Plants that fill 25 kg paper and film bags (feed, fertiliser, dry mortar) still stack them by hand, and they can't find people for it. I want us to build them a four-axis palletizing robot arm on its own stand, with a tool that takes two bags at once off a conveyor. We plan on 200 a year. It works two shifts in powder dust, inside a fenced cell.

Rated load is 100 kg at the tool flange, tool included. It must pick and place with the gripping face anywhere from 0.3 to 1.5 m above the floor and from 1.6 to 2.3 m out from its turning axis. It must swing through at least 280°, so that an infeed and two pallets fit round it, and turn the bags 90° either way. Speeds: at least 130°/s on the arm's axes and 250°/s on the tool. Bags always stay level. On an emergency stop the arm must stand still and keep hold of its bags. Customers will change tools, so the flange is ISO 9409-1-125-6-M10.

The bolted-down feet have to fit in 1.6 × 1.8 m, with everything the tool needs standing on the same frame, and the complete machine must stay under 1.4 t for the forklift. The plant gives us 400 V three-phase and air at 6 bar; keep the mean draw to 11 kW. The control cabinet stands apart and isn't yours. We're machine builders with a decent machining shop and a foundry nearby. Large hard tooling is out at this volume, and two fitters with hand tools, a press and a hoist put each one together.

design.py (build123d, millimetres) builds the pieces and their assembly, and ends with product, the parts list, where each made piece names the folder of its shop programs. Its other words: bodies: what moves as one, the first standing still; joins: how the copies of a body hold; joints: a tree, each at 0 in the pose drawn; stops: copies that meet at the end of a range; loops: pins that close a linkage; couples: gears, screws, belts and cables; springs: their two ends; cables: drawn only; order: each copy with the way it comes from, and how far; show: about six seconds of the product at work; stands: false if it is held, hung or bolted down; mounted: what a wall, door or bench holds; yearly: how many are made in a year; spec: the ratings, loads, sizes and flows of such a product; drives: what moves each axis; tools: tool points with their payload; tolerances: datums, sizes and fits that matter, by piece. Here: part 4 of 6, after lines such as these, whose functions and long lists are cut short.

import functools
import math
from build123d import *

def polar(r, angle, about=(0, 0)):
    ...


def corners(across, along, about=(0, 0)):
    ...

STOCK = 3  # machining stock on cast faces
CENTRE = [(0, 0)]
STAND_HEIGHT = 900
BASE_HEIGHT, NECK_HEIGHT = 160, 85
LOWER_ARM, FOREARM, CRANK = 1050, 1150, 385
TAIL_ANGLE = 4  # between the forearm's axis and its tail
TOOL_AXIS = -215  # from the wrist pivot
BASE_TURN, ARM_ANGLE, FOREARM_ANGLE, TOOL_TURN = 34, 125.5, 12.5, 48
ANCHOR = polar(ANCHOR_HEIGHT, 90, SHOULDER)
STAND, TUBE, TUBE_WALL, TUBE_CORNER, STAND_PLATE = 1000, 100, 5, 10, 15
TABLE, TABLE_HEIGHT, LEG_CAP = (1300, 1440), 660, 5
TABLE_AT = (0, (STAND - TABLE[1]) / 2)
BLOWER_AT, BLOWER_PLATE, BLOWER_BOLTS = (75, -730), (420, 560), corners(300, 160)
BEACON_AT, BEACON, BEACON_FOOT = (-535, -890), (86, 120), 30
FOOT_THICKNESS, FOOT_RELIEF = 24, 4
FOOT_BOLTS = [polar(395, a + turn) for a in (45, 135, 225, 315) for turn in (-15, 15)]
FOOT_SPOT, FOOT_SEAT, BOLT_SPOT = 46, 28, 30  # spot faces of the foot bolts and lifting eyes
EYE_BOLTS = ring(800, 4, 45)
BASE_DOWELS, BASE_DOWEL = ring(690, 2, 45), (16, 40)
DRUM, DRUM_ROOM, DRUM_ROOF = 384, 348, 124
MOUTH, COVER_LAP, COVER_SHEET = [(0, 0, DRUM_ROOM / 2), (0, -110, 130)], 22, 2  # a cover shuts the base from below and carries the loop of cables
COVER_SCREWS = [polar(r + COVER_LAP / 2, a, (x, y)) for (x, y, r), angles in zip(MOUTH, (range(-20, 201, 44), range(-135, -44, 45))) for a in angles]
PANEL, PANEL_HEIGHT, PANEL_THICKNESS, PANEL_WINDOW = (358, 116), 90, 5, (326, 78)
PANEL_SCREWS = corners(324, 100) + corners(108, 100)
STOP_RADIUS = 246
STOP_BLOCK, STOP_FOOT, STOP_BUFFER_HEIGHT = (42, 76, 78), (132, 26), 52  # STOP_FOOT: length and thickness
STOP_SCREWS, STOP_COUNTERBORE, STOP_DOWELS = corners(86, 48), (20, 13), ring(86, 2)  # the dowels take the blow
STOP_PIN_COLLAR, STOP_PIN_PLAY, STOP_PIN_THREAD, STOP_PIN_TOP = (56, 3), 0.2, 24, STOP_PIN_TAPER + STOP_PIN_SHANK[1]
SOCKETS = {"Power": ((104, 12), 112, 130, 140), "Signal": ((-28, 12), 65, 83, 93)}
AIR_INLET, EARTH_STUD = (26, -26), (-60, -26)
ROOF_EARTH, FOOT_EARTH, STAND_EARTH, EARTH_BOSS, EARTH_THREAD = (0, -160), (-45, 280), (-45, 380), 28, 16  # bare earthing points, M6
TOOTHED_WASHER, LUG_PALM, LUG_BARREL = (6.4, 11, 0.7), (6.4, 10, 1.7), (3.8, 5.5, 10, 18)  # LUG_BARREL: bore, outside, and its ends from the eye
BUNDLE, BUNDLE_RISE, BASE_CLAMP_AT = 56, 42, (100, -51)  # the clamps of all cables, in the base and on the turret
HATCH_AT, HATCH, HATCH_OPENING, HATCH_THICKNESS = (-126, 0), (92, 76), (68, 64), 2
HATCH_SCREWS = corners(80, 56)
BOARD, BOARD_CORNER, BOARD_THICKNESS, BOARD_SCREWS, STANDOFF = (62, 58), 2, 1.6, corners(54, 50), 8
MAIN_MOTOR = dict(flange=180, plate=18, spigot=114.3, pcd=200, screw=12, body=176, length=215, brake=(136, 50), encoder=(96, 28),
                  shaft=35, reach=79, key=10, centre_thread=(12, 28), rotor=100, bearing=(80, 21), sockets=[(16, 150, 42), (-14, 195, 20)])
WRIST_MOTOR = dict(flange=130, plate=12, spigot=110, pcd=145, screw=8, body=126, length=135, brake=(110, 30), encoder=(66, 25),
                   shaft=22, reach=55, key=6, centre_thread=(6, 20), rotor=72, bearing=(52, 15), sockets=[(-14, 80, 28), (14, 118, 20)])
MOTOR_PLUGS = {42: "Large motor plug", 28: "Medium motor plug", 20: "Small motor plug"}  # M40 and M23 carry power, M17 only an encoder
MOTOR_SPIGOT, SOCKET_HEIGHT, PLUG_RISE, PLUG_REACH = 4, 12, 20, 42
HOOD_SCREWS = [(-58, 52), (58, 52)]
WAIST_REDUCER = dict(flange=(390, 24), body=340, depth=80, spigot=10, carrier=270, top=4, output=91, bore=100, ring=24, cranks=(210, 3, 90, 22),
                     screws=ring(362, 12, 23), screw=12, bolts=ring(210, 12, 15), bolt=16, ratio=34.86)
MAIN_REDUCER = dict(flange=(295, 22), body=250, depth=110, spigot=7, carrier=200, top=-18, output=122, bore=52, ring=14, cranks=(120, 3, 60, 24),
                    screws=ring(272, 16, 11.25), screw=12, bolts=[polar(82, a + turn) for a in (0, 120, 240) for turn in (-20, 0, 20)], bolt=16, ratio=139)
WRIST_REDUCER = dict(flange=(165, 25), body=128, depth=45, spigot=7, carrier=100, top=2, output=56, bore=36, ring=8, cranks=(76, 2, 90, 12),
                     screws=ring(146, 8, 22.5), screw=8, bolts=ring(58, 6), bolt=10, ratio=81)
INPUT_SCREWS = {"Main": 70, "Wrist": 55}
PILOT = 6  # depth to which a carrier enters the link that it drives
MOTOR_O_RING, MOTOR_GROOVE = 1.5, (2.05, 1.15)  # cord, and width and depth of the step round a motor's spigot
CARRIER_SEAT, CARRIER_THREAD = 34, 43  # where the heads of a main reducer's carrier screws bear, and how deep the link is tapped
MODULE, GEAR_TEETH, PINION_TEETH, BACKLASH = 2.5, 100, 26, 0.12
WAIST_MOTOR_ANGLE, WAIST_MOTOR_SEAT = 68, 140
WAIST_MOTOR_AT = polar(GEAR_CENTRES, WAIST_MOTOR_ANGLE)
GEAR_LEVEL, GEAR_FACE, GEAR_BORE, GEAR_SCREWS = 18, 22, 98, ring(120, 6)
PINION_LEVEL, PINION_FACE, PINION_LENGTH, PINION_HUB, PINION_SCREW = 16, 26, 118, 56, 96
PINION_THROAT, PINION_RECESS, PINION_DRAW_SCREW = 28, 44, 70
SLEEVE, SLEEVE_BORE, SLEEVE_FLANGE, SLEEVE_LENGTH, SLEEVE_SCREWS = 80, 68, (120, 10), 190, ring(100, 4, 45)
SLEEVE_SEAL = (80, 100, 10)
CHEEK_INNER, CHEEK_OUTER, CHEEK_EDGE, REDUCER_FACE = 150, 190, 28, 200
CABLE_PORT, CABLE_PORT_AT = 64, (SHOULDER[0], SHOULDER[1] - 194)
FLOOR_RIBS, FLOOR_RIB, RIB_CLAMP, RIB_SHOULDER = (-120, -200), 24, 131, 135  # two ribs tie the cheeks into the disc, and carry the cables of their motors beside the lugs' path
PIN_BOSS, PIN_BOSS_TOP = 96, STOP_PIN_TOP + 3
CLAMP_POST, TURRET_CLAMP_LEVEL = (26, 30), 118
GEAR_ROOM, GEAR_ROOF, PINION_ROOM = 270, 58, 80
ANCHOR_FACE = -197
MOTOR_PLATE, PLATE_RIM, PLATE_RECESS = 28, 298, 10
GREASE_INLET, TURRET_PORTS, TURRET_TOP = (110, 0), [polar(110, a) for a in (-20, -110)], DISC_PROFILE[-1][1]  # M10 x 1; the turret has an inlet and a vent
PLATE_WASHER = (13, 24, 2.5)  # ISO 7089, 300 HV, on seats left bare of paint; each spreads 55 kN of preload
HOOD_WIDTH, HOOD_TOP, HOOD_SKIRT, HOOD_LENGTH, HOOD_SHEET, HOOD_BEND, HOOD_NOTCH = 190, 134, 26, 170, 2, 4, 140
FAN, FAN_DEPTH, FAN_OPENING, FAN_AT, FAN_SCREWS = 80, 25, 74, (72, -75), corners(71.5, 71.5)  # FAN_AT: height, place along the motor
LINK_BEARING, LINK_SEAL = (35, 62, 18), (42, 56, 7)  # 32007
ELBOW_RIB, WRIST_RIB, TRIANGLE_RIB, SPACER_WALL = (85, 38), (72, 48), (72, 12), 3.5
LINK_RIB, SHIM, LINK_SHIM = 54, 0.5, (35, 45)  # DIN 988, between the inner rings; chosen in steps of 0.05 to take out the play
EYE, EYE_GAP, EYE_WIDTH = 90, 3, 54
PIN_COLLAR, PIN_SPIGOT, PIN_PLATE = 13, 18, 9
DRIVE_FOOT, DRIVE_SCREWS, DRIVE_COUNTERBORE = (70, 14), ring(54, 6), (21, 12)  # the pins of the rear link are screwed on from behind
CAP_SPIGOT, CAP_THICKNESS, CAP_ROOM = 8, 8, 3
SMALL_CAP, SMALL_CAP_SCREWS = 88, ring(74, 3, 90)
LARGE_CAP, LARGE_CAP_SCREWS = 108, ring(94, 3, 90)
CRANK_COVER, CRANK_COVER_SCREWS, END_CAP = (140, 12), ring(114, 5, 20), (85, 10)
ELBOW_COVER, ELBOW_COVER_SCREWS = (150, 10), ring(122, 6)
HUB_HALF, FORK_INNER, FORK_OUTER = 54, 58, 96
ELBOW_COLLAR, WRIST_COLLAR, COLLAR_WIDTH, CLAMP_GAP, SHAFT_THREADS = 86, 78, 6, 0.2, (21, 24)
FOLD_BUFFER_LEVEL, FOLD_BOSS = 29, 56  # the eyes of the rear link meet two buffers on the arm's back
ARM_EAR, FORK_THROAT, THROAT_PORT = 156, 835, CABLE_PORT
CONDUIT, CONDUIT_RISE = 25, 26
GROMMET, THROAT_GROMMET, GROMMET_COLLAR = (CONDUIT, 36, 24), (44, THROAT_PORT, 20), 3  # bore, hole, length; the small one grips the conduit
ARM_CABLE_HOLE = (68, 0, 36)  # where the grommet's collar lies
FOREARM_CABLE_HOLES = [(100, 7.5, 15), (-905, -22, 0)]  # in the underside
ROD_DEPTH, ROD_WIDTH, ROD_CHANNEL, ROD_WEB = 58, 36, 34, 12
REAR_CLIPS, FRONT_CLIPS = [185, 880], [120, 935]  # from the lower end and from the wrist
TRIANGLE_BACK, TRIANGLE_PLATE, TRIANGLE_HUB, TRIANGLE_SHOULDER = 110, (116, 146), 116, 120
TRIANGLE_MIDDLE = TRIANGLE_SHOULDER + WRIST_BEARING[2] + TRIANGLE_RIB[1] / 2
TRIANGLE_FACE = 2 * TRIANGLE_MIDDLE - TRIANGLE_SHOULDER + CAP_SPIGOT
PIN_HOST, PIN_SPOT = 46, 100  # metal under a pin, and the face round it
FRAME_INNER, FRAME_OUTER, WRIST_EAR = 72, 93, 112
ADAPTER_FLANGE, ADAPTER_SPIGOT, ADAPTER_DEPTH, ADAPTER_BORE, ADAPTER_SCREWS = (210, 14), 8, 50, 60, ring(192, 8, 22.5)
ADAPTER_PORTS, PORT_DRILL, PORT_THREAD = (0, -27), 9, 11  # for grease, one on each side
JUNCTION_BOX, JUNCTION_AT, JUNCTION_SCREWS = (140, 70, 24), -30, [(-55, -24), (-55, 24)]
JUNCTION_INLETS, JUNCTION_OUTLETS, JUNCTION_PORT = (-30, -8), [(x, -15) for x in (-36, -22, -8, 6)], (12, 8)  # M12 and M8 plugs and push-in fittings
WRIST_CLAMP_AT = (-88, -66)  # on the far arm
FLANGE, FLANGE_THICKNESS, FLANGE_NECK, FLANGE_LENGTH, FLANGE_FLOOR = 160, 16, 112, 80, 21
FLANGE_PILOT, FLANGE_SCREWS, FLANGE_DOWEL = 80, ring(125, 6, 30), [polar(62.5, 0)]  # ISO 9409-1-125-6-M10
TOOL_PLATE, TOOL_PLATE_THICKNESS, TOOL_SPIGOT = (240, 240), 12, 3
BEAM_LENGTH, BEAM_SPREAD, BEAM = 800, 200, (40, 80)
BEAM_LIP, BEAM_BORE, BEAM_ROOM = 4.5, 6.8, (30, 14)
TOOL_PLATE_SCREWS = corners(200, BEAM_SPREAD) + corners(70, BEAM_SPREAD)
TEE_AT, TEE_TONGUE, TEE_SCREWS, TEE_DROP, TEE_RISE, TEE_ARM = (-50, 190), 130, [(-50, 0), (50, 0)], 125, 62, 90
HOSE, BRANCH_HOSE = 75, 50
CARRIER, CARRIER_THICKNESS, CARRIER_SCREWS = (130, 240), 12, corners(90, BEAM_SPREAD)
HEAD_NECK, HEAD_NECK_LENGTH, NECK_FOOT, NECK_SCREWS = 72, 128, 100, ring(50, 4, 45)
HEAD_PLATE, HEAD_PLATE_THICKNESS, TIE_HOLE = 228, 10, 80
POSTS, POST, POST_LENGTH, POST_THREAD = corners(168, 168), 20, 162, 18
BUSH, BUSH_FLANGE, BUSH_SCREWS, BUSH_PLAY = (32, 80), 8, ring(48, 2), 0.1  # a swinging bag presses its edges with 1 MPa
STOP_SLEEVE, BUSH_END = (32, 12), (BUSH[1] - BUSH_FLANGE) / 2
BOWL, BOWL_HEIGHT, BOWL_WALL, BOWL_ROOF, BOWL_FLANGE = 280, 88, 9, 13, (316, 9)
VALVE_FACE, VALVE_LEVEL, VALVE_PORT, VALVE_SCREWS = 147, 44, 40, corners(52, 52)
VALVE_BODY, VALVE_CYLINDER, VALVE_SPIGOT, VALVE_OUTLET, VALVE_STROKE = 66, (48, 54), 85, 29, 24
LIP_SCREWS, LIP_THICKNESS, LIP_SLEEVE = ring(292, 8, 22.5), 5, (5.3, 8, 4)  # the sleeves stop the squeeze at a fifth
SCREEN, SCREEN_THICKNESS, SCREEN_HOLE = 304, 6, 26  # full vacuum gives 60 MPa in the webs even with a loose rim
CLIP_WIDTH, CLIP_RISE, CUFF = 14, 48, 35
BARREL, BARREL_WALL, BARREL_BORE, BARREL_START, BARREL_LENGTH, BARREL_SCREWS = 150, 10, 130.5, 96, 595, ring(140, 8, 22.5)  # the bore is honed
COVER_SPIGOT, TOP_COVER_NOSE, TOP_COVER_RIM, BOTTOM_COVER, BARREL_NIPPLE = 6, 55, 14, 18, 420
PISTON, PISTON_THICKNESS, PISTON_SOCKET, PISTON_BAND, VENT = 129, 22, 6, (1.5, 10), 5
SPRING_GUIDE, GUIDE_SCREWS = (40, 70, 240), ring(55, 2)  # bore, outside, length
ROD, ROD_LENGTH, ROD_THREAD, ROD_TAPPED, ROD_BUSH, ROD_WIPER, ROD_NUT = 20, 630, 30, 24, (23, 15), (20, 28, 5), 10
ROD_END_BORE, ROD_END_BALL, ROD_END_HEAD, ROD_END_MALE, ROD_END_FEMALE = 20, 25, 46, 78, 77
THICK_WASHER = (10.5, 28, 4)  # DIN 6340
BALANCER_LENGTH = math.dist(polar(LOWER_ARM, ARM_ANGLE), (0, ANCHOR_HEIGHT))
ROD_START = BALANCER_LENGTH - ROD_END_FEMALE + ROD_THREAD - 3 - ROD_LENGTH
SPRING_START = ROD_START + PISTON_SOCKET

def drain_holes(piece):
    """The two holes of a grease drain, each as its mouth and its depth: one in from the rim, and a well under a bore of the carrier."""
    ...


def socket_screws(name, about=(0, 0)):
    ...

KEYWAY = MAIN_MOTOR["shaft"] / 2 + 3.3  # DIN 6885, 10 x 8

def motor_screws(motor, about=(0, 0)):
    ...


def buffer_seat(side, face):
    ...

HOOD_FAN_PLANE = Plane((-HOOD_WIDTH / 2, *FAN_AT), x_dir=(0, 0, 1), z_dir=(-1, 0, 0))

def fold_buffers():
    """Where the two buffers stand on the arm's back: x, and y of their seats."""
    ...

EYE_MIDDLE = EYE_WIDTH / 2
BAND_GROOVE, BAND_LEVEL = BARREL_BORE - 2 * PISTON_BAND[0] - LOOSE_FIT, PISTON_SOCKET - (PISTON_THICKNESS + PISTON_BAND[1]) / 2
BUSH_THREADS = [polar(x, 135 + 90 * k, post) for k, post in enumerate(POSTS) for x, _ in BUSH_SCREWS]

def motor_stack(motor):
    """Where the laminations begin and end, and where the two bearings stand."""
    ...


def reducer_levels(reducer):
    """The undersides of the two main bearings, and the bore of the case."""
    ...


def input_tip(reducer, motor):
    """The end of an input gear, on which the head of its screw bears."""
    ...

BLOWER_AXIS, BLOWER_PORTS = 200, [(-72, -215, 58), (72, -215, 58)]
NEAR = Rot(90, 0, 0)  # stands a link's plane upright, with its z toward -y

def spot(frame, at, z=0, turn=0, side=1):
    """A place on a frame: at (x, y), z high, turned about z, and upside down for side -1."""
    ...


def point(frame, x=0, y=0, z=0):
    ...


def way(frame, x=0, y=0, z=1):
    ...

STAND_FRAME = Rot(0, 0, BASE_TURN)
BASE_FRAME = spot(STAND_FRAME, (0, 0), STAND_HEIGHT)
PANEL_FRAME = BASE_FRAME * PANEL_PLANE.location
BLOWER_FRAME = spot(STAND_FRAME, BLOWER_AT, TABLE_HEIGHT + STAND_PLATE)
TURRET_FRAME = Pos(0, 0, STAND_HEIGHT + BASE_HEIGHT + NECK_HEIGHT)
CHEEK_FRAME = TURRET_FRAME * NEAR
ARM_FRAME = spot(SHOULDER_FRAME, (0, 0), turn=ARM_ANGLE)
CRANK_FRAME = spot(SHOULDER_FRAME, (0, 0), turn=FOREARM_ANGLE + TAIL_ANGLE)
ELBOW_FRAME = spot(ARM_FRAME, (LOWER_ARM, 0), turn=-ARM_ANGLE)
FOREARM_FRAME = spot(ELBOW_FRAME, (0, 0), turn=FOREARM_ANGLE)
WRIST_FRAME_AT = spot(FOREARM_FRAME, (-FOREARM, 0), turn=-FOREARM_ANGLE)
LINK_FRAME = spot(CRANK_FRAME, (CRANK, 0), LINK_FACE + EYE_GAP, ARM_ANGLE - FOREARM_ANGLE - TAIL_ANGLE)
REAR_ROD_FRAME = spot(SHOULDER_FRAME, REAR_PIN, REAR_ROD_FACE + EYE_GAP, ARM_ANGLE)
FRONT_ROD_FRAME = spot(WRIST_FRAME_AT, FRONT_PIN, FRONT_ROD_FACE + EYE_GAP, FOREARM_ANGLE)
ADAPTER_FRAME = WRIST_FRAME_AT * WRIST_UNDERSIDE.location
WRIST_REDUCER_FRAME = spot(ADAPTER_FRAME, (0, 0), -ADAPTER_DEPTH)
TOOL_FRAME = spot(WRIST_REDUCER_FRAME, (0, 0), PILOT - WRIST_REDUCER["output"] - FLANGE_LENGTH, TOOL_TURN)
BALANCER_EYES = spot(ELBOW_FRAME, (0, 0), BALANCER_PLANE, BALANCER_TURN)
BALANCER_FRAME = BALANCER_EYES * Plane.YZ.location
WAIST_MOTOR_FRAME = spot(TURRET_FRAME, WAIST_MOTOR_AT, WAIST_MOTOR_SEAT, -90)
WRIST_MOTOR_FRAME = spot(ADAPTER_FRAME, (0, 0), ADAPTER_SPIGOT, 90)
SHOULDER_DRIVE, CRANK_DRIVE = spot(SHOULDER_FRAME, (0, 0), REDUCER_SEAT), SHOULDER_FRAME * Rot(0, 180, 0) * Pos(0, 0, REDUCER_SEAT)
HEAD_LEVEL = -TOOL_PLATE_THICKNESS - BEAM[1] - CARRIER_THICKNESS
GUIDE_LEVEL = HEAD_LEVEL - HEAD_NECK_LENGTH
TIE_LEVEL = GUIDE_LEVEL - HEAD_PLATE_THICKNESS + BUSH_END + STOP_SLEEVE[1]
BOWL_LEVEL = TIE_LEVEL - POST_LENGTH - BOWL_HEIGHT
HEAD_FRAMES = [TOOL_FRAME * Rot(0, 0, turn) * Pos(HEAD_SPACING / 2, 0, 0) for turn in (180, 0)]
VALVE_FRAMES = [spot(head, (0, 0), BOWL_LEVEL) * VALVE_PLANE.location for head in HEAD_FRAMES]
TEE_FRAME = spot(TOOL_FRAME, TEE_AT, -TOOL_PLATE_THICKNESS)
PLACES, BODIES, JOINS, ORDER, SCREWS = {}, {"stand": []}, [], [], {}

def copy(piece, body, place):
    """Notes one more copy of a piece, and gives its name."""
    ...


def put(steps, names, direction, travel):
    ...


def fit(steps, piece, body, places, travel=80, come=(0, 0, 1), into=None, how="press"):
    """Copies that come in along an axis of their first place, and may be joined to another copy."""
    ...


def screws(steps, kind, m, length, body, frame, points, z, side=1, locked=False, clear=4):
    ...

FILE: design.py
def group(steps, name, inner, direction, travel):
    steps.append({"group": name, "steps": inner})
    put(steps, ["@" + name], direction, travel)


def bearing(steps, size, place, housing, shaft, come=1):
    """A taper roller bearing; housing and shaft are (body, the copy that the ring is pressed to)."""
    rings = [copy(f"Bearing {size} {part} ring", body, place) for part, (body, _) in (("outer", housing), ("inner", shaft))]
    JOINS.extend([name, host, "press"] for name, (_, host) in zip(rings, (housing, shaft)) if host)
    put(steps, rings, way(place, z=come), 75)


def back_to_back(steps, size, spacer, rib, frame, housing, shaft):
    """Two bearings against the rib at the frame's z = 0, and their spacer."""
    bearing(steps, size, spot(frame, (0, 0), -rib[1] / 2, side=-1), housing, (shaft, None))
    fit(steps, spacer, shaft, frame, 90)
    bearing(steps, size, spot(frame, (0, 0), rib[1] / 2), housing, (shaft, None))


def end_plate(piece, body, frame, z, length=30):
    """The plate and screw that clamp the inner rings."""
    fit(ORDER, piece, body, spot(frame, (0, 0), z), 30)
    screws(ORDER, "Countersunk screw", 12, length, body, frame, CENTRE, z + PIN_PLATE, locked=True)


def hang_link(piece, body, frame, length, hosts, drives=()):
    """A link or rod gets its seals, pins and bearings on the bench, and is then set into its two seats; drives gives the turns of two drive pins."""
    ends, bench, shoulder, width = [frame, spot(frame, (length, 0))], [], PIN_COLLAR - EYE_GAP, LINK_BEARING[2]
    link, top = fit(bench, piece, body, frame), shoulder + 2 * width + SHIM
    feet = [spot(end, (0, 0), -EYE_GAP, turn) for end, turn in zip(ends, drives or (0, 0))]
    for host, end, foot in zip(hosts, ends, feet):
        fit(bench, "Link seal", body, end, 15, (0, 0, -1), into=link)
        pin = fit(bench, "Drive pin" if drives else "Link pin", host, foot, 60, (0, 0, -1))
        bearing(bench, 32007, spot(end, (0, 0), shoulder), (body, link), (host, pin))
        fit(bench, "Link shim", host, spot(end, (0, 0), shoulder + width), 40)
        bearing(bench, 32007, spot(end, (0, 0), top, side=-1), (body, link), (host, pin), -1)
    group(ORDER, body, bench, way(frame), 300)
    if drives:
        ORDER[-1] = {"put": ["@" + body], "path": [[30 * v for v in way(frame)], [400 * v for v in way(frame, 0, -1, 0)]]}
        for host, foot in zip(hosts, feet):
            fit(ORDER, "Washer M10", host, [spot(foot, p, DRIVE_COUNTERBORE[1] - PIN_HOST, side=-1) for p in DRIVE_SCREWS], 20)
            screws(ORDER, "Cap screw", 10, 35, host, foot, DRIVE_SCREWS, DRIVE_COUNTERBORE[1] - PIN_HOST - 2, -1, locked=True)
    for k, (host, end) in enumerate(zip(hosts, ends)):
        end_plate("Pin plate", host, end, top, 30 if drives else 100)
        if k or not drives:
            cap("Small", SMALL_CAP_SCREWS, end, body, EYE_WIDTH)
    return link


def cap(size, points, frame, body, z):
    fit(ORDER, f"{size} cap", body, spot(frame, (0, 0), z), 20)
    screws(ORDER, "Countersunk screw", 5, 16, body, frame, points, z + CAP_THICKNESS)


def motor_unit(name, motor, frame, body, rotor, turn=0):
    """The parts of one servo motor; the first is its frame, the last its rotor."""
    _, _, front, rear = motor_stack(motor)
    parts = [copy(f"{name} motor {part}", body, frame) for part in ("frame", "stator", "brake", "encoder")]
    parts += [copy(f"{name} motor bearing", body, spot(frame, (0, 0), z)) for z in (front, rear)]
    return [*parts, copy(f"{name} motor rotor", rotor, spot(frame, (0, 0), turn=turn))]


def plug_frames(motor, frame, turns):
    return [spot(frame * NEAR, (x, z), motor["body"] / 2 + SOCKET_HEIGHT, turn) for (x, z, _), turn in zip(motor["sockets"], turns)]


def plug_in(motor, frames, body, case):
    for (_, _, d), frame in zip(motor["sockets"], frames):
        fit(ORDER, MOTOR_PLUGS[d], body, frame, 10, into=case)  # locked by its coupling ring


def reducer_unit(name, reducer, frame, case, output, rotor, turn=0):
    """The parts of one reducer: case, main bearings, input and carrier."""
    parts = [copy(f"{name} reducer case", case, frame), *(copy(f"{name} reducer bearing", case, spot(frame, (0, 0), z)) for z in reducer_levels(reducer)[:2])]
    return [*parts, copy(f"{name} reducer input", rotor, frame), copy(f"{name} reducer carrier", output, spot(frame, (0, 0), turn=turn))]


def without_input(parts):
    return parts[:3] + parts[4:]


def motor_with_gear(name, motor, frame, body, rotor, reducer, reducer_frame, gear, turn=0):
    """On the bench a motor gets its reducer's input gear; gives the motor's parts and the steps."""
    steps = []
    parts = put(steps, motor_unit(name, motor, frame, body, rotor, turn), way(frame), 50)
    put(steps, [gear], way(frame, z=-1), motor["reach"])
    screws(steps, "Cap screw", motor["centre_thread"][0], INPUT_SCREWS[name], rotor, reducer_frame, CENTRE, input_tip(reducer, motor), -1, locked=True)
    return parts, steps


def seal_motor(steps, name, body, frame):
    fit(steps, f"{name} motor O-ring", body, spot(frame, (0, 0), -MOTOR_GROOVE[1] / 2), 10)


def grease_ports(steps, body, inlet, vent):
    fit(steps, "Grease nipple", body, inlet, 10)
    fit(steps, "Grease plug", body, vent, 12)


def drain_plug(steps, piece, body, frame):
    fit(steps, "Grease plug", body, frame * drain_holes(piece)[0][0], 12)


def earth(steps, frame, stud=False):
    """A toothed washer and a ring terminal under a screw, or under the nut of a stud; gives the place where the lead leaves along x."""
    lug, top = spot(frame, (0, 0), TOOTHED_WASHER[2]), TOOTHED_WASHER[2] + LUG_PALM[2]
    fit(steps, "Toothed washer M6", "stand", frame, 20)
    fit(steps, "Ring terminal", "stand", lug, 20)
    if stud:
        fit(steps, "Earth nut", "stand", spot(frame, (0, 0), top), 20)
    else:
        screws(steps, "Cap screw", 6, 16, "stand", frame, CENTRE, top)
    return lug * Pos(LUG_BARREL[3], 0, LUG_BARREL[1] / 2)


def cuff(steps, hose, body, frame, spigot):
    fit(steps, "Large hose cuff" if hose == HOSE else "Small hose cuff", body, frame, CUFF + 5, into=spigot, how="clamp")


def grommet_frame(frame, place):
    return frame * Pos(*place) * NEAR


def cool(frame, name):
    """The hood and fan of a main motor."""
    rear, steps = spot(frame, (0, 0), MAIN_MOTOR["length"]), []
    hood = fit(steps, "Fan hood", "turret", rear)
    fit(steps, "Clinch nut", "turret", [spot(rear * HOOD_FAN_PLANE.location, p, -HOOD_SHEET, side=-1) for p in FAN_SCREWS], 10, into=hood)
    fit(steps, "Cooling fan", "turret", rear * HOOD_FAN_PLANE.location, 20)
    screws(steps, "Button screw", 4, 30, "turret", rear * HOOD_FAN_PLANE.location, FAN_SCREWS, FAN_DEPTH)
    group(ORDER, name, steps, way(frame, 0, 1, 0) if name != "waist hood" else way(frame), 260)
    screws(ORDER, "Button screw", 5, 10, "turret", rear, HOOD_SCREWS, HOOD_SHEET)


def weld(name, *others):
    JOINS.extend([name, other, "weld"] for other in others)  # MAG fillet welds


def rail(piece, start, end, top, *holders):
    """A tube welded in between two others, whose middles are start and end."""
    along = (Vector(*end) - Vector(*start)).normalized()
    plane = Plane(Vector(*start, top - TUBE / 2) + along * TUBE / 2, x_dir=along.cross(Vector(0, 0, -1)), z_dir=along)
    weld(name := fit(ORDER, piece, "stand", STAND_FRAME * plane.location, 150, (0, 1, 0)), *holders)
    return name


# ---------------------------------------------------------------- stand and blower
LEG_AT, TABLE_LEG_AT = corners(STAND - TUBE, STAND - TUBE), corners(TABLE[0] - TUBE, TABLE[1] - TUBE, TABLE_AT)
feet = fit(ORDER, "Stand foot", "stand", [spot(STAND_FRAME, p) for p in TABLE_LEG_AT])
table_legs = fit(ORDER, "Table leg", "stand", [spot(STAND_FRAME, p, STAND_PLATE) for p in TABLE_LEG_AT])
for foot, leg, at in zip(feet, table_legs, TABLE_LEG_AT):
    weld(leg, foot, fit(ORDER, "Leg cap", "stand", spot(STAND_FRAME, at, TABLE_HEIGHT - LEG_CAP), 20))
side_rails = [rail("Side rail", TABLE_LEG_AT[a], TABLE_LEG_AT[b], TABLE_HEIGHT, table_legs[a], table_legs[b]) for a, b in ((1, 2), (3, 0))]
front_rail, rear_rail = [rail("Cross rail", TABLE_LEG_AT[a], TABLE_LEG_AT[b], TABLE_HEIGHT, table_legs[a], table_legs[b]) for a, b in ((0, 1), (2, 3))]
middle_rail = rail("Cross rail", *((x, LEG_AT[2][1]) for x, _ in TABLE_LEG_AT[2:]), TABLE_HEIGHT, *side_rails)
legs = fit(ORDER, "Stand leg", "stand", [spot(STAND_FRAME, p, TABLE_HEIGHT) for p in LEG_AT])
for leg, under in zip(legs, (front_rail, front_rail, middle_rail, middle_rail)):
    weld(leg, under)
top_rails = [rail("Stand rail", LEG_AT[k - 1], LEG_AT[k], STAND_HEIGHT - STAND_PLATE, legs[k - 1], legs[k]) for k in range(4)]
weld(fit(ORDER, "Blower plate", "stand", spot(BLOWER_FRAME, (0, 0), -STAND_PLATE), 300, (0, -1, 0.1)), middle_rail, rear_rail)
weld(fit(ORDER, "Stand top", "stand", spot(BASE_FRAME, (0, 0), -STAND_PLATE)), *top_rails)
beacon = put(ORDER, [copy(f"Beacon {part}", "stand", spot(STAND_FRAME, BEACON_AT, TABLE_HEIGHT)) for part in ("magnet", "lamp")], [0, 0, 1], 20)
JOINS.append([beacon[0], rear_rail, "magnet"])
blower = fit(ORDER, "Vacuum blower", "stand", BLOWER_FRAME, 100)
screws(ORDER, "Hexagon bolt", 16, 45, "stand", BLOWER_FRAME, BLOWER_BOLTS, 8)
fit(ORDER, "Nut M16", "stand", [spot(BLOWER_FRAME, p, -STAND_PLATE, side=-1) for p in BLOWER_BOLTS], 30)
cuff(ORDER, HOSE, "stand", BLOWER_FRAME * Pos(*BLOWER_PORTS[0]) * NEAR, blower)

# ---------------------------------------------------------------- base
BASE_CLAMP, footed = spot(BASE_FRAME, BASE_CLAMP_AT, DRUM_ROOF - STOCK, 90, -1), []
base = fit(footed, "Base", "stand", BASE_FRAME)
fit(footed, "Bundle clamp", "stand", BASE_CLAMP, 20)
drain_plug(footed, "Base", "stand", BASE_FRAME)
ROOF_LUG = earth(footed, spot(BASE_FRAME, ROOF_EARTH, DRUM_ROOF, -50, -1))
group(ORDER, "base", footed, [0, 0, 1], 80)
fit(ORDER, "Washer M20", "stand", [spot(BASE_FRAME, p, FOOT_SEAT) for p in FOOT_BOLTS], 10)
screws(ORDER, "Cap screw", 20, 70, "stand", BASE_FRAME, FOOT_BOLTS, FOOT_SEAT + 3)
fit(ORDER, "Nut M20", "stand", [spot(BASE_FRAME, p, -STAND_PLATE, side=-1) for p in FOOT_BOLTS], 30)
fit(ORDER, "Base dowel", "stand", [spot(BASE_FRAME, p, -STAND_PLATE) for p in BASE_DOWELS], 50, into=base)
fit(ORDER, "Lifting eye", "stand", [spot(BASE_FRAME, p, FOOT_SEAT, 45 + 90 * k) for k, p in enumerate(EYE_BOLTS)], 30)
STOP_FRAME = spot(BASE_FRAME, (0, -STOP_RADIUS), BASE_HEIGHT)
fit(ORDER, "Stop block", "stand", STOP_FRAME)
screws(ORDER, "Cap screw", 12, 35, "stand", STOP_FRAME, STOP_SCREWS, STOP_FOOT[1] - STOP_COUNTERBORE[1], locked=True)
fit(ORDER, "Base dowel", "stand", [spot(STOP_FRAME, p, -BASE_DOWEL[1] / 2) for p in STOP_DOWELS], 50, into=base)
for side in (-1, 1):
    fit(ORDER, "Arm buffer", "stand", spot(STOP_FRAME * Plane.YZ.location, (0, STOP_BUFFER_HEIGHT), side * STOP_BLOCK[0] / 2, side=side), 25)
FOOT_LUG, STAND_LUG = earth(ORDER, spot(BASE_FRAME, FOOT_EARTH, FOOT_SEAT, 90)), earth(ORDER, spot(BASE_FRAME, STAND_EARTH, 0, -90))
SLEEVE_FRAME = spot(BASE_FRAME, (0, 0), BASE_HEIGHT - PILOT - SLEEVE_FLANGE[1] - 1)
fit(ORDER, "Cable sleeve", "stand", SLEEVE_FRAME)  # its flange and the faces of all reducer carriers are bedded in liquid gasket
screws(ORDER, "Countersunk screw", 6, 20, "stand", SLEEVE_FRAME, SLEEVE_SCREWS, SLEEVE_FLANGE[1])
panel = []
fit(panel, "Connector panel", "stand", PANEL_FRAME)
for name, (at, *_) in SOCKETS.items():
    socket = fit(panel, f"{name} socket", "stand", spot(PANEL_FRAME, at, PANEL_THICKNESS), 30)
    screws(panel, "Button screw", 4, 8, "stand", PANEL_FRAME, socket_screws(name, at), PANEL_THICKNESS + 4)
    fit(panel, f"{name} plug", "stand", spot(PANEL_FRAME, at, PANEL_THICKNESS), 30, into=socket)  # locked by the lever
fit(panel, "Air bulkhead", "stand", spot(PANEL_FRAME, AIR_INLET, PANEL_THICKNESS), 30)
fit(panel, "Bulkhead nut", "stand", spot(PANEL_FRAME, AIR_INLET, side=-1), 30)
screws(panel, "Cap screw", 6, 16, "stand", PANEL_FRAME, [EARTH_STUD], PANEL_THICKNESS)
PANEL_LUG = earth(panel, spot(PANEL_FRAME, EARTH_STUD, side=-1), stud=True)
group(ORDER, "connector panel", panel, way(PANEL_FRAME), 40)
screws(ORDER, "Button screw", 6, 12, "stand", PANEL_FRAME, PANEL_SCREWS, PANEL_THICKNESS, clear=100)
HATCH_FRAME, hatch = spot(PANEL_FRAME, HATCH_AT, PANEL_THICKNESS), []
BOARD_FRAME = spot(HATCH_FRAME, (0, 0), -STANDOFF, side=-1)
fit(hatch, "Battery cover", "stand", HATCH_FRAME)
fit(hatch, "Board standoff", "stand", [spot(HATCH_FRAME, p, side=-1) for p in BOARD_SCREWS], 10)
screws(hatch, "Button screw", 3, 5, "stand", HATCH_FRAME, BOARD_SCREWS, HATCH_THICKNESS)
fit(hatch, "Battery board", "stand", BOARD_FRAME, 10)
screws(hatch, "Button screw", 3, 5, "stand", BOARD_FRAME, BOARD_SCREWS, BOARD_THICKNESS)
group(ORDER, "battery hatch", hatch, way(PANEL_FRAME), 50)
screws(ORDER, "Button screw", 4, 6, "stand", HATCH_FRAME, HATCH_SCREWS, HATCH_THICKNESS)

# ---------------------------------------------------------------- waist
GEAR_TURN, waist = 60, []
turret = fit(waist, "Turret", "turret", TURRET_FRAME)
fit(waist, "Sleeve seal", "turret", spot(TURRET_FRAME, (0, 0), GEAR_ROOF + SLEEVE_SEAL[2] + 1, side=-1), 90, into=turret)
fit(waist, "Stop pin", "turret", spot(TURRET_FRAME, (-STOP_RADIUS, 0)), STOP_PIN_TOP + 10, (0, 0, -1))
fit(waist, "Shaft plate", "turret", spot(TURRET_FRAME, (-STOP_RADIUS, 0), PIN_BOSS_TOP), 20)
screws(waist, "Countersunk screw", 12, 30, "turret", TURRET_FRAME, [(-STOP_RADIUS, 0)], PIN_BOSS_TOP + PIN_PLATE, locked=True)
fit(waist, "Bundle clamp", "turret", TURRET_FRAME * Pos(BUNDLE_RISE, 0, TURRET_CLAMP_LEVEL) * Rot(0, -90, 0), 15)
for side in (1, -1):
    for face in (1, -1):
        fit(waist, "Post buffer", "turret", TURRET_FRAME * buffer_seat(side, face), 30)
    fit(waist, "Conduit clamp", "turret", [spot(TURRET_FRAME, (x, -side * RIB_CLAMP), RIB_SHOULDER) for x in FLOOR_RIBS], 15)
    fit(waist, "Throat grommet", "turret", spot(CHEEK_FRAME, CABLE_PORT_AT, side * CHEEK_OUTER, side=side), 30, into=turret)
grease_ports(waist, "turret", *(spot(TURRET_FRAME, p, TURRET_TOP) for p in TURRET_PORTS))
geared = []
waist_reducer = put(geared, reducer_unit("Waist", WAIST_REDUCER, TURRET_FRAME, "turret", "stand", "waist gear", BASE_TURN), [0, 0, 1], 50)
fit(geared, "Waist O-ring", "turret", spot(TURRET_FRAME, (0, 0), WAIST_REDUCER["spigot"] / 2), 20)
waist_gear = fit(geared, "Waist gear", "waist gear", spot(TURRET_FRAME, (0, 0), GEAR_LEVEL, GEAR_TURN), 30)
screws(geared, "Cap screw", 8, 35, "waist gear", spot(TURRET_FRAME, (0, 0), turn=GEAR_TURN), GEAR_SCREWS, GEAR_LEVEL + GEAR_FACE)
group(waist, "waist reducer", geared, [0, 0, -1], 70)
screws(waist, "Cap screw", 12, 45, "turret", TURRET_FRAME, WAIST_REDUCER["screws"], -WAIST_REDUCER["flange"][1], -1)
group(ORDER, "turret", waist, [0, 0, 1], 220)
screws(ORDER, "Cap screw", 16, 55, "stand", BASE_FRAME, WAIST_REDUCER["bolts"], DRUM_ROOF, -1)
fit(ORDER, "Base cover", "stand", spot(BASE_FRAME, (0, 0), FOOT_RELIEF - COVER_SHEET), 40, (0, 0, -1))  # bedded in sealant
screws(ORDER, "Button screw", 6, 12, "stand", BASE_FRAME, COVER_SCREWS, FOOT_RELIEF - COVER_SHEET, -1)
MESH_OFFSET = (WAIST_MOTOR_ANGLE - GEAR_TURN) % (360 / GEAR_TEETH)
PINION_TURN = WAIST_MOTOR_ANGLE + 180 + 180 / PINION_TEETH + MESH_OFFSET * GEAR_TEETH / PINION_TEETH
PINION_FRAME, pinioned = spot(TURRET_FRAME, WAIST_MOTOR_AT, PINION_LEVEL, PINION_TURN), []
waist_motor = put(pinioned, motor_unit("Main", MAIN_MOTOR, WAIST_MOTOR_FRAME, "turret", "waist rotor", PINION_TURN + 90), [0, 0, 1], 50)
waist_pinion = fit(pinioned, "Waist pinion", "waist rotor", PINION_FRAME, 90, (0, 0, -1))  # a keyed sliding fit; the set screw takes out the key's play
fit(pinioned, "Pin plate", "waist rotor", spot(PINION_FRAME, (0, 0), PIN_PLATE, side=-1), 20)
screws(pinioned, "Countersunk screw", MAIN_MOTOR["centre_thread"][0], PINION_DRAW_SCREW, "waist rotor", PINION_FRAME, CENTRE, 0, -1, locked=True)
fit(pinioned, "Pinion set screw, thread lock", "waist rotor", spot(PINION_FRAME * Plane.YZ.location, (0, PINION_SCREW), KEYWAY - 0.3 + 8), 15)
seal_motor(ORDER, "Main", "turret", WAIST_MOTOR_FRAME)
group(ORDER, "waist motor", pinioned, [0, 0, 1], 700)
screws(ORDER, "Cap screw", 12, 35, "turret", WAIST_MOTOR_FRAME, motor_screws(MAIN_MOTOR), MAIN_MOTOR["plate"], locked=True)
cool(WAIST_MOTOR_FRAME, "waist hood")
WAIST_PLUGS = plug_frames(MAIN_MOTOR, WAIST_MOTOR_FRAME, (-90, -90))
plug_in(MAIN_MOTOR, WAIST_PLUGS, "turret", waist_motor[0])

# ---------------------------------------------------------------- shoulder and crank
bench = []
fit(bench, "Crank", "crank", CRANK_FRAME)
drain_plug(bench, "Crank", "crank", CRANK_FRAME)
group(ORDER, "crank", bench, [-1, 0, 0], 700)
ARM_GROMMET, ARM_THROAT, root = ARM_FRAME * Pos(*ARM_CABLE_HOLE) * Rot(0, -90, 0), ARM_FRAME * Pos(FORK_THROAT, 10, 0) * Rot(0, 90, 0), []
lower_arm = fit(root, "Lower arm", "lower arm", ARM_FRAME)
drain_plug(root, "Lower arm", "lower arm", ARM_FRAME)
fit(root, "Grommet", "lower arm", ARM_GROMMET, 30, into=lower_arm)
fit(root, "Throat grommet", "lower arm", ARM_THROAT, 30, into=lower_arm)
fit(root, "Arm buffer", "lower arm", [grommet_frame(ARM_FRAME, (x, y, FOLD_BUFFER_LEVEL)) for x, y in fold_buffers()], 25)
group(ORDER, "lower arm", root, [0, 0, 1], 600)
MAIN_DRIVES, MAIN_PLUGS = {}, {}
for name, frame, body, turn in (("shoulder", SHOULDER_DRIVE, "lower arm", ARM_ANGLE), ("crank", CRANK_DRIVE, "crank", 180 - FOREARM_ANGLE - TAIL_ANGLE)):
    reducer = reducer_unit("Main", MAIN_REDUCER, frame, "turret", body, f"{name} rotor", turn)
    put(ORDER, without_input(reducer), way(frame), 130)
    screws(ORDER, "Cap screw", 16, 120, body, spot(frame, (0, 0), turn=turn), MAIN_REDUCER["bolts"], -CARRIER_SEAT, locked=True)
    fit(ORDER, "Main O-ring", "turret", spot(frame, (0, 0), MAIN_REDUCER["spigot"] / 2), 30)
    fit(ORDER, "Motor plate", "turret", frame, 40)
    fit(ORDER, "Washer M12", "turret", [spot(frame, p, MOTOR_PLATE) for p in MAIN_REDUCER["screws"]], 10)
    screws(ORDER, "Cap screw", 12, 75, "turret", frame, MAIN_REDUCER["screws"], MOTOR_PLATE + PLATE_WASHER[2])
    fit(ORDER, "Grease nipple", "turret", spot(frame, GREASE_INLET, MOTOR_PLATE), 10)
    seated = spot(frame, (0, 0), MOTOR_PLATE)
    seal_motor(ORDER, "Main", "turret", seated)
    motor, bench = motor_with_gear("Main", MAIN_MOTOR, seated, "turret", f"{name} rotor", MAIN_REDUCER, frame, reducer[3])
    group(ORDER, f"{name} motor", bench, way(frame), 150)
    screws(ORDER, "Cap screw", 12, 35, "turret", seated, motor_screws(MAIN_MOTOR), MAIN_MOTOR["plate"], locked=True)
    cool(seated, f"{name} hood")
    MAIN_DRIVES[name], MAIN_PLUGS[name] = (motor, reducer, seated), plug_frames(MAIN_MOTOR, seated, (-90, -90))
    plug_in(MAIN_MOTOR, MAIN_PLUGS[name], "turret", motor[0])

# ---------------------------------------------------------------- elbow, link and triangle
bench = []
forearm = fit(bench, "Forearm", "forearm", FOREARM_FRAME)
for place in FOREARM_CABLE_HOLES:
    fit(bench, "Grommet", "forearm", grommet_frame(FOREARM_FRAME, place), 30, into=forearm)
for name, size, rib, frame, fork in (("Elbow", 32012, ELBOW_RIB, ELBOW_FRAME, "lower arm"), ("Wrist", 32010, WRIST_RIB, WRIST_FRAME_AT, "wrist")):
    back_to_back(bench, size, f"{name} spacer", rib, frame, ("forearm", forearm), fork)
    for side in (1, -1):
        fit(bench, f"{name} seal", "forearm", spot(frame, (0, 0), side * HUB_HALF, side=-side), 15, (0, 0, -1), into=forearm)
group(ORDER, "forearm", bench, way(FOREARM_FRAME, 0, 1, 0), 300)
fit(ORDER, "Elbow shaft", "lower arm", ELBOW_FRAME, 290, (0, 0, -1))
fit(ORDER, "Elbow sleeve", "lower arm", ELBOW_FRAME, 140)
for side, level in ((-1, FORK_OUTER + CLAMP_GAP), (1, FORK_OUTER)):
    ear = spot(ARM_FRAME, (LOWER_ARM, 0), side=side)
    fit(ORDER, "Elbow cover", "lower arm", spot(ear, (0, 0), level), 150)
    screws(ORDER, "Countersunk screw", 6, 20, "lower arm", ear, ELBOW_COVER_SCREWS, level + ELBOW_COVER[1])
hang_link("Rear link", "rear link", LINK_FRAME, LOWER_ARM, ("crank", "forearm"), drives=(FOREARM_ANGLE + TAIL_ANGLE - ARM_ANGLE, FOREARM_ANGLE - ARM_ANGLE))
cover = fit(ORDER, "Crank cover", "rear link", spot(LINK_FRAME, (0, 0), EYE_WIDTH), 20)
screws(ORDER, "Cap screw", 8, 25, "rear link", LINK_FRAME, CRANK_COVER_SCREWS, EYE_WIDTH + CRANK_COVER[1])
fit(ORDER, "End cap", "rear link", spot(LINK_FRAME, (0, 0), EYE_WIDTH + 4), 20, into=cover)
bench = []
triangle = fit(bench, "Triangle", "triangle", ELBOW_FRAME)
back_to_back(bench, 32010, "Triangle spacer", TRIANGLE_RIB, spot(ELBOW_FRAME, (0, 0), TRIANGLE_MIDDLE), ("triangle", triangle), "lower arm")
fit(bench, "Wrist seal", "triangle", spot(ELBOW_FRAME, (0, 0), TRIANGLE_BACK), 15, (0, 0, -1), into=triangle)
group(ORDER, "triangle", bench, way(ELBOW_FRAME), 80)
end_plate("Shaft plate", "lower arm", ELBOW_FRAME, TRIANGLE_FACE - CAP_SPIGOT)
cap("Large", LARGE_CAP_SCREWS, ELBOW_FRAME, "triangle", TRIANGLE_FACE)
hang_link("Rear rod", "rear rod", REAR_ROD_FRAME, LOWER_ARM, ("turret", "triangle"))

# ---------------------------------------------------------------- wrist
wrist = fit(ORDER, "Wrist", "wrist", WRIST_FRAME_AT, 200, (-1, 0, 0))
fit(ORDER, "Wrist shaft", "wrist", WRIST_FRAME_AT, 200, (0, 0, -1))
cap("Large", LARGE_CAP_SCREWS, WRIST_FRAME_AT * Rot(0, 180, 0), "wrist", FORK_OUTER + CLAMP_GAP)
fit(ORDER, "Wrist sleeve", "wrist", WRIST_FRAME_AT, 60)
end_plate("Shaft plate", "wrist", WRIST_FRAME_AT, FORK_OUTER - CAP_SPIGOT)
cap("Large", LARGE_CAP_SCREWS, WRIST_FRAME_AT, "wrist", FORK_OUTER)
WRIST_CLAMP = spot(WRIST_FRAME_AT, WRIST_CLAMP_AT, -FRAME_OUTER, 160, -1)
fit(ORDER, "Conduit clamp", "wrist", WRIST_CLAMP, 20)
hang_link("Front rod", "front rod", FRONT_ROD_FRAME, FOREARM, ("wrist", "triangle"))
drive = []
fit(drive, "Wrist adapter", "wrist", ADAPTER_FRAME)
grease_ports(drive, "wrist", *(spot(ADAPTER_FRAME * NEAR, ADAPTER_PORTS, side * WRIST_REDUCER["flange"][0] / 2, side=side) for side in (-1, 1)))
seal_motor(drive, "Wrist", "wrist", WRIST_MOTOR_FRAME)
wrist_reducer = reducer_unit("Wrist", WRIST_REDUCER, WRIST_REDUCER_FRAME, "wrist", "tool", "tool rotor", TOOL_TURN)
wrist_motor, bench = motor_with_gear("Wrist", WRIST_MOTOR, WRIST_MOTOR_FRAME, "wrist", "tool rotor", WRIST_REDUCER, WRIST_REDUCER_FRAME, wrist_reducer[3], -90)
group(drive, "wrist motor", bench, [0, 0, 1], 120)
screws(drive, "Cap screw", 8, 25, "wrist", WRIST_MOTOR_FRAME, motor_screws(WRIST_MOTOR), WRIST_MOTOR["plate"])
geared = []
put(geared, without_input(wrist_reducer), [0, 0, 1], 50)
fit(geared, "Wrist O-ring", "wrist", spot(WRIST_REDUCER_FRAME, (0, 0), WRIST_REDUCER["spigot"] / 2), 60)
group(drive, "wrist reducer", geared, [0, 0, -1], 80)
screws(drive, "Cap screw", 8, 40, "wrist", WRIST_REDUCER_FRAME, WRIST_REDUCER["screws"], -WRIST_REDUCER["flange"][1], -1)
group(ORDER, "wrist drive", drive, [0, 0, -1], 220)

screws(ORDER, "Cap screw", 8, 30, "wrist", ADAPTER_FRAME, ADAPTER_SCREWS, -ADAPTER_FLANGE[1], -1)
WRIST_PLUGS = plug_frames(WRIST_MOTOR, WRIST_MOTOR_FRAME, (0, 0))
plug_in(WRIST_MOTOR, WRIST_PLUGS, "wrist", wrist_motor[0])
JUNCTION_FRAME = spot(ADAPTER_FRAME, (JUNCTION_AT - TOOL_AXIS, 0), side=-1)
fit(ORDER, "Junction box", "wrist", JUNCTION_FRAME, 30)
screws(ORDER, "Cap screw", 5, 30, "wrist", JUNCTION_FRAME, JUNCTION_SCREWS, JUNCTION_BOX[2] - 6)
flange = fit(ORDER, "Tool flange", "tool", TOOL_FRAME, 30, (0, 0, -1))
screws(ORDER, "Cap screw", 10, 40, "tool", TOOL_FRAME, WRIST_REDUCER["bolts"], FLANGE_LENGTH - PILOT - FLANGE_FLOOR, -1)
drain_plug(ORDER, "Tool flange", "tool", TOOL_FRAME)
fit(ORDER, "Flange dowel", "tool", spot(TOOL_FRAME, FLANGE_DOWEL[0], -10), 30, (0, 0, -1), into=flange)

# ---------------------------------------------------------------- balancer
ANCHOR_FRAME = spot(CHEEK_FRAME, ANCHOR, ANCHOR_FACE, side=-1)
fit(ORDER, "Balancer pin", "turret", ANCHOR_FRAME, 25)
balancer, plunger = [], []
BARREL_END = BARREL_START + BARREL_LENGTH
fit(balancer, "Balancer barrel", "balancer barrel", spot(BALANCER_FRAME, (0, 0), BARREL_START))
fit(balancer, "Grease nipple", "balancer barrel", spot(BALANCER_FRAME * NEAR, (0, BARREL_START + BARREL_NIPPLE), BARREL / 2), 10)
bottom_cover = fit(balancer, "Balancer bottom cover", "balancer barrel", spot(BALANCER_FRAME, (0, 0), BARREL_END), 20)
screws(balancer, "Cap screw", 5, 25, "balancer barrel", BALANCER_FRAME, BARREL_SCREWS, BARREL_END + BOTTOM_COVER)
fit(balancer, "Rod bush", "balancer barrel", spot(BALANCER_FRAME, (0, 0), BARREL_END - COVER_SPIGOT), 620, (0, 0, -1), into=bottom_cover)
fit(balancer, "Rod wiper", "balancer barrel", spot(BALANCER_FRAME, (0, 0), BARREL_END + BOTTOM_COVER - ROD_WIPER[2]), 15, into=bottom_cover)
springs = [fit(balancer, piece, "balancer barrel", spot(BALANCER_FRAME, (0, 0), SPRING_START), 620, (0, 0, -1)) for piece in ("Outer spring", "Inner spring")]
ROD_FRAME = spot(BALANCER_FRAME, (0, 0), ROD_START)
fit(plunger, "Balancer rod", "balancer rod", ROD_FRAME)
piston = fit(plunger, "Balancer piston", "balancer rod", ROD_FRAME, 20, (0, 0, -1))
screws(plunger, "Countersunk screw", 12, 35, "balancer rod", ROD_FRAME, CENTRE, PISTON_SOCKET - PISTON_THICKNESS, -1, locked=True)
fit(plunger, "Spring guide", "balancer rod", spot(ROD_FRAME, (0, 0), PISTON_SOCKET), 640)
screws(plunger, "Countersunk screw", 6, 40, "balancer rod", ROD_FRAME, GUIDE_SCREWS, PISTON_SOCKET - PISTON_THICKNESS, -1, locked=True)
plunger.append({"put": [copy("Guide band", "balancer rod", spot(ROD_FRAME, (0, 0), BAND_LEVEL))], "in_place": "wound"})
group(balancer, "plunger", plunger, way(BALANCER_FRAME, z=-1), 740)  # a press holds the springs down until the top cover is on
fit(balancer, "Balancer top cover", "balancer barrel", spot(BALANCER_FRAME, (0, 0), BARREL_START), 20, (0, 0, -1))
screws(balancer, "Cap screw", 5, 25, "balancer barrel", BALANCER_FRAME, BARREL_SCREWS, BARREL_START - TOP_COVER_RIM, -1)
fit(balancer, "Rod end nut", "balancer barrel", spot(BALANCER_FRAME, (0, 0), BARREL_START - TOP_COVER_NOSE, side=-1), 20)
fit(balancer, "Rod end nut", "balancer rod", spot(BALANCER_FRAME, (0, 0), BALANCER_LENGTH - ROD_END_FEMALE - ROD_NUT), 45)
LOWER_EYE = spot(BALANCER_EYES, (BALANCER_LENGTH, 0), turn=180)
put(balancer, [copy("Upper rod end", "balancer barrel", BALANCER_EYES), copy("Upper rod end ball", "lower arm", BALANCER_EYES)], way(BALANCER_FRAME, z=-1), 60)
put(balancer, [copy("Lower rod end", "balancer rod", LOWER_EYE), copy("Lower rod end ball", "turret", LOWER_EYE)], way(BALANCER_FRAME), 40)
group(ORDER, "balancer", balancer, way(BALANCER_EYES, z=-1), 60)  # it is hung with the lower arm upright, where it is shortest
for frame, body, length in ((spot(BALANCER_EYES, (0, 0), side=-1), "lower arm", 20), (spot(LOWER_EYE, (0, 0), side=-1), "turret", 70)):
    fit(ORDER, "Thick washer M10", body, spot(frame, (0, 0), ROD_END_BALL / 2), 10)
    screws(ORDER, "Cap screw", 10, length, body, frame, CENTRE, ROD_END_BALL / 2 + THICK_WASHER[2], locked=True)

# ---------------------------------------------------------------- suction tool
tool = []
fit(tool, "Tool plate", "tool", TOOL_FRAME)
BEAM_TOP, BEAM_BOTTOM = -TOOL_PLATE_THICKNESS, -TOOL_PLATE_THICKNESS - BEAM[1]
fit(tool, "Tool beam", "tool", [spot(TOOL_FRAME, (0, side * BEAM_SPREAD / 2), BEAM_TOP - BEAM[1] / 2) for side in (-1, 1)], 20, (0, 0, -1))
for pair in zip(*[iter(sorted(TOOL_PLATE_SCREWS))] * 2):
    fit(tool, "Slot nut", "tool", [spot(TOOL_FRAME, p, BEAM_TOP - BEAM_LIP) for p in pair], BEAM_LENGTH, (1, 0, 0))
screws(tool, "Button screw", 8, 22, "tool", TOOL_FRAME, TOOL_PLATE_SCREWS, 0)
tee = fit(tool, "Hose tee", "tool", TEE_FRAME, 90, (0, 0, -1))
screws(tool, "Button screw", 8, 22, "tool", TEE_FRAME, TEE_SCREWS, TOOL_PLATE_THICKNESS)
cuff(tool, HOSE, "tool", spot(TEE_FRAME, (0, 0), TEE_RISE), tee)
for side in (-1, 1):
    cuff(tool, BRANCH_HOSE, "tool", TEE_FRAME * Rot(0, 0, 90 * side) * Pos(0, -TEE_ARM, -TEE_DROP) * NEAR, tee)
VALVES = []
for k, (frame, valve_frame) in enumerate(zip(HEAD_FRAMES, VALVE_FRAMES), 1):
    head, cup, body = [], [], f"head {k}"
    bowl_frame, guide_bottom = spot(frame, (0, 0), BOWL_LEVEL), GUIDE_LEVEL - HEAD_PLATE_THICKNESS
    fit(head, "Guide plate", "tool", spot(frame, (0, 0), guide_bottom))
    fit(head, "Head neck", "tool", spot(frame, (0, 0), GUIDE_LEVEL), 20)
    screws(head, "Cap screw", 8, 25, "tool", frame, NECK_SCREWS, guide_bottom, -1, locked=True)
    fit(head, "Guide bush", "tool", [spot(frame, p, guide_bottom, 135 + 90 * i, -1) for i, p in enumerate(POSTS)], 50)
    screws(head, "Cap screw", 5, 16, "tool", frame, BUSH_THREADS, guide_bottom - BUSH_FLANGE, -1)
    # The posts stand in their bushes before any of their screws is tightened, and so take the bushes' pattern.
    fit(head, "Guide post", body, [spot(bowl_frame, p, BOWL_HEIGHT) for p in POSTS], 170)
    fit(head, "Stop sleeve", body, [spot(frame, p, TIE_LEVEL - STOP_SLEEVE[1]) for p in POSTS], 50)
    fit(head, "Tie plate", body, spot(frame, (0, 0), TIE_LEVEL), 110)
    screws(head, "Cap screw", 8, 25, body, frame, POSTS, TIE_LEVEL + HEAD_PLATE_THICKNESS, locked=True)
    fit(head, "Head carrier", "tool", spot(frame, (0, 0), HEAD_LEVEL), 20)
    screws(head, "Cap screw", 8, 25, "tool", frame, NECK_SCREWS, BEAM_BOTTOM, locked=True)
    for pair in zip(*[iter(sorted(CARRIER_SCREWS))] * 2):
        fit(tool, "Slot nut", "tool", [spot(frame, p, BEAM_BOTTOM + BEAM_LIP, side=-1) for p in pair], BEAM_LENGTH / 4, (1, 0, 0))
    # The carrier is screwed to the beams through both plates, before the bowl hides the holes.
    group(tool, f"head {k}", head, [0, 0, -1], 40)
    screws(tool, "Cap screw", 8, 22, "tool", frame, CARRIER_SCREWS, HEAD_LEVEL, -1)
    fit(cup, "Suction bowl", body, bowl_frame)
    VALVES.append(put(cup, [copy("Release valve body", body, valve_frame), copy("Release valve poppet", f"poppet {k}", valve_frame), copy("Release valve cap", body, valve_frame)], way(valve_frame), 30))
    JOINS.append([VALVES[-1][2], VALVES[-1][0], "press"])
    screws(cup, "Cap screw", 5, 80, body, valve_frame, VALVE_SCREWS, VALVE_BODY + 4)
    cuff(cup, BRANCH_HOSE, body, valve_frame * Pos(0, VALVE_SPIGOT, VALVE_OUTLET) * Rot(-90, 0, 180), VALVES[-1][0])
    group(tool, f"bowl {k}", cup, [0, 0, -1], 40)
    screws(tool, "Cap screw", 8, 25, body, bowl_frame, POSTS, BOWL_HEIGHT - BOWL_ROOF, -1, locked=True)
    fit(tool, "Sealing lip", body, bowl_frame, 50, (0, 0, -1))
    fit(tool, "Distance sleeve", body, [spot(bowl_frame, p, side=-1) for p in LIP_SCREWS], 50)
    fit(tool, "Bag screen", body, spot(bowl_frame, (0, 0), -LIP_SLEEVE[2] - SCREEN_THICKNESS), 50, (0, 0, -1))
    screws(tool, "Button screw", 5, 20, body, bowl_frame, LIP_SCREWS, -LIP_SLEEVE[2] - SCREEN_THICKNESS, -1, locked=True)
group(ORDER, "suction tool", tool, [0, 0, -1], 60)
screws(ORDER, "Cap screw", 10, 25, "tool", TOOL_FRAME, FLANGE_SCREWS, -TOOL_PLATE_THICKNESS, -1)
ROD_SIDE = EYE_MIDDLE + ROD_WIDTH / 2
CLIP_FRAMES = [("rear rod", spot(REAR_ROD_FRAME, (x, 0), ROD_SIDE)) for x in REAR_CLIPS]
CLIP_FRAMES += [("front rod", spot(FRONT_ROD_FRAME, (FRONT_CLIPS[1], 0), ROD_SIDE)), ("front rod", FRONT_ROD_FRAME * Pos(FRONT_CLIPS[0], ROD_DEPTH / 2, EYE_MIDDLE) * Rot(-90, 0, 0))]
for body, frame in CLIP_FRAMES:
    fit(ORDER, "Hose clip", body, frame, 20)


# ================================================================ cables and hoses
def cable(d, finish, *stations):
    """Stations are (body, frame, place in it) and, where the cable must run straight, its direction there."""
    spots = [Vector(*point(frame, *at)) for _, frame, at, *_ in stations]
    through = []
    for k, (body, frame, _, *along) in enumerate(stations):
        ahead = (spots[min(k + 1, len(spots) - 1)] - spots[k]) if k < len(spots) - 1 else spots[k] - spots[k - 1]
        behind = spots[k] - spots[k - 1] if k else ahead
        free = [round(v, 4) for v in (ahead.normalized() + behind.normalized()).normalized()]
        through.append([body, list(spots[k]), way(frame, *along[0]) if along else free])
    return {"d": d, "finish": finish, "through": through}


X, Y, Z, BACK_X, BACK_Y, BACK_Z = (1, 0, 0), (0, 1, 0), (0, 0, 1), (-1, 0, 0), (0, -1, 0), (0, 0, -1)
WORLD, BLACK, AIR, HOSE_FINISH = Location(), "black rubber", "#3a78c8 plastic", "#d9d2b4 plastic"
POWER, SIGNAL, WRIST_POWER, VALVE_LEAD, AIR_TUBE = 14, 8, 10, 5, 8
EARTH_LEAD = (4.5, "#9bb52c plastic")  # 6 mm2
# From its clamp the bundle winds once round the base (x, y, z, heading), lying on the cover, and rises through the sleeve: 1.1 m take the waist's twist.
LOOP_LEVEL = FOOT_RELIEF + BUNDLE / 2
WAIST_LOOP = [(*BASE_CLAMP_AT, DRUM_ROOF - STOCK - BUNDLE_RISE, 90), *((*polar(100, a, (0, 20)), LOOP_LEVEL + (180 - a) / 5, a + 90) for a in (0, 90, 180)),
              *((*polar(78, a, (-20, -105)), LOOP_LEVEL, a + 90) for a in (180, 270, 360, 392))]
# The conduit slides in the fork's throat, and this coil inside the lower arm gives and takes the 170 mm by which the elbow's way changes.
ELBOW_RESERVE = [((300, 15, 45), (1, 0.2, 0.1)), ((415, 65, 5), (1, 0.1, -0.9)), ((500, 20, -45), (1, -0.9, 0)), ((580, -25, 0), (1, 0, 0.9)), ((660, 20, 50), (1, 0.8, 0)), ((745, 45, 10), (1, -0.3, -0.5))]
HOSE_LOOP = [(90, -1200, 760), (-60, -1330, 860), (-298, -1080, 913), (-515, -880, 898), (-628, -800, 808), (-507, -780, 705), (-403, -760, 715), (-306, -720, 790), (-208, -640, 920), (-111, -520, 1070)]


def from_socket(name, x, y):
    at = SOCKETS[name][0]
    return ("stand", PANEL_FRAME, (at[0] + x, at[1] + y, PANEL_THICKNESS - 16), BACK_Z)


def up_the_waist(left, up):
    """From the clamp in the base to that on the turret; left and up give a cable's place in the bundle."""
    last = WAIST_LOOP[-1][3]
    lane = polar(left, last + 90, polar(-up, last))
    return [*(("stand", BASE_FRAME, (*polar(left, heading + 90, (x, y)), z + up), (*polar(1, heading), 0)) for x, y, z, heading in WAIST_LOOP), ("stand", BASE_FRAME, (*lane, DRUM_ROOF), Z),
            ("turret", TURRET_FRAME * Rot(0, 0, BASE_TURN), (*lane, TURRET_CLAMP_LEVEL + CLIP_WIDTH / 2), Z)]


def into_plug(body, plug):
    return (body, plug, (PLUG_REACH, 0, PLUG_RISE), BACK_X)


def through_cheek(side, lane, bow):
    """Over a bow to the near (1) or far (-1) cheek, through its two clamps and out by its grommet; lane counts toward the cheek."""
    port = spot(CHEEK_FRAME, (CABLE_PORT_AT[0] + lane - 8, CABLE_PORT_AT[1]), side=side)
    held = (FLOOR_RIBS[0] + CLIP_WIDTH / 2, FLOOR_RIBS[1])
    return [("turret", TURRET_FRAME, bow, (-0.7, -side, 0.25)), *(("turret", TURRET_FRAME, (x, -side * (RIB_CLAMP + lane), RIB_SHOULDER + CONDUIT_RISE), BACK_X) for x in held),
            ("turret", port, (0, 0, CHEEK_OUTER - 11), Z), ("turret", port, (0, 0, REDUCER_FACE), Z)]


def in_conduit(body, frame, x, k, along):
    """Where the kth of its four leads enters or leaves the conduit, whose axis is the frame's x."""
    return (body, frame, (x, *((0, 5), (5, -3), (-5, -3), (0, -8))[k]), along)


def through_grommet(body, frame, place, along):
    return (body, grommet_frame(frame, place), (0, 0, -GROMMET[2] / 2), along)


def to_head(d, finish, port, lane, side, body, valve, height):
    """A tube or lead from the junction box, round the flange and along the beams to the cylinder of a valve."""
    return cable(d, finish, ("wrist", JUNCTION_FRAME, (*port, JUNCTION_BOX[2] + JUNCTION_PORT[1]), Z), ("wrist", ADAPTER_FRAME, (120, 95 + lane, -60)), ("wrist", ADAPTER_FRAME, (-30, 150 + lane, -55)),
                 ("wrist", ADAPTER_FRAME, (-170 - lane, 20, -85)), ("tool", TOOL_FRAME, (-165 + lane, 40, 10), BACK_Z), ("tool", TOOL_FRAME, (-60 + side * 120, lane, -82), (side, 0, 0)),
                 ("tool", TOOL_FRAME, (side * 360, lane, -82), (side, 0, 0)), ("tool", TOOL_FRAME, (side * 402, lane - 25, -170)),
                 ("tool", TOOL_FRAME, (side * 455, lane - 62, -290)), (body, valve, (0, VALVE_CYLINDER[0] / 2, VALVE_BODY + height), BACK_Y))


def clipped(k, along):
    body, frame = CLIP_FRAMES[k]
    return (body, frame, (0, 0, CLIP_RISE), along)


CONDUIT_START, CONDUIT_END = BASE_CLAMP * Pos(-20, 0, BUNDLE_RISE + 15), WRIST_CLAMP * Pos(15, 0, CONDUIT_RISE)
JUNCTION_ENDS = [("wrist", JUNCTION_FRAME, (x, -JUNCTION_BOX[1] / 2 - JUNCTION_PORT[1], JUNCTION_BOX[2] / 3), Y) for x in JUNCTION_INLETS]
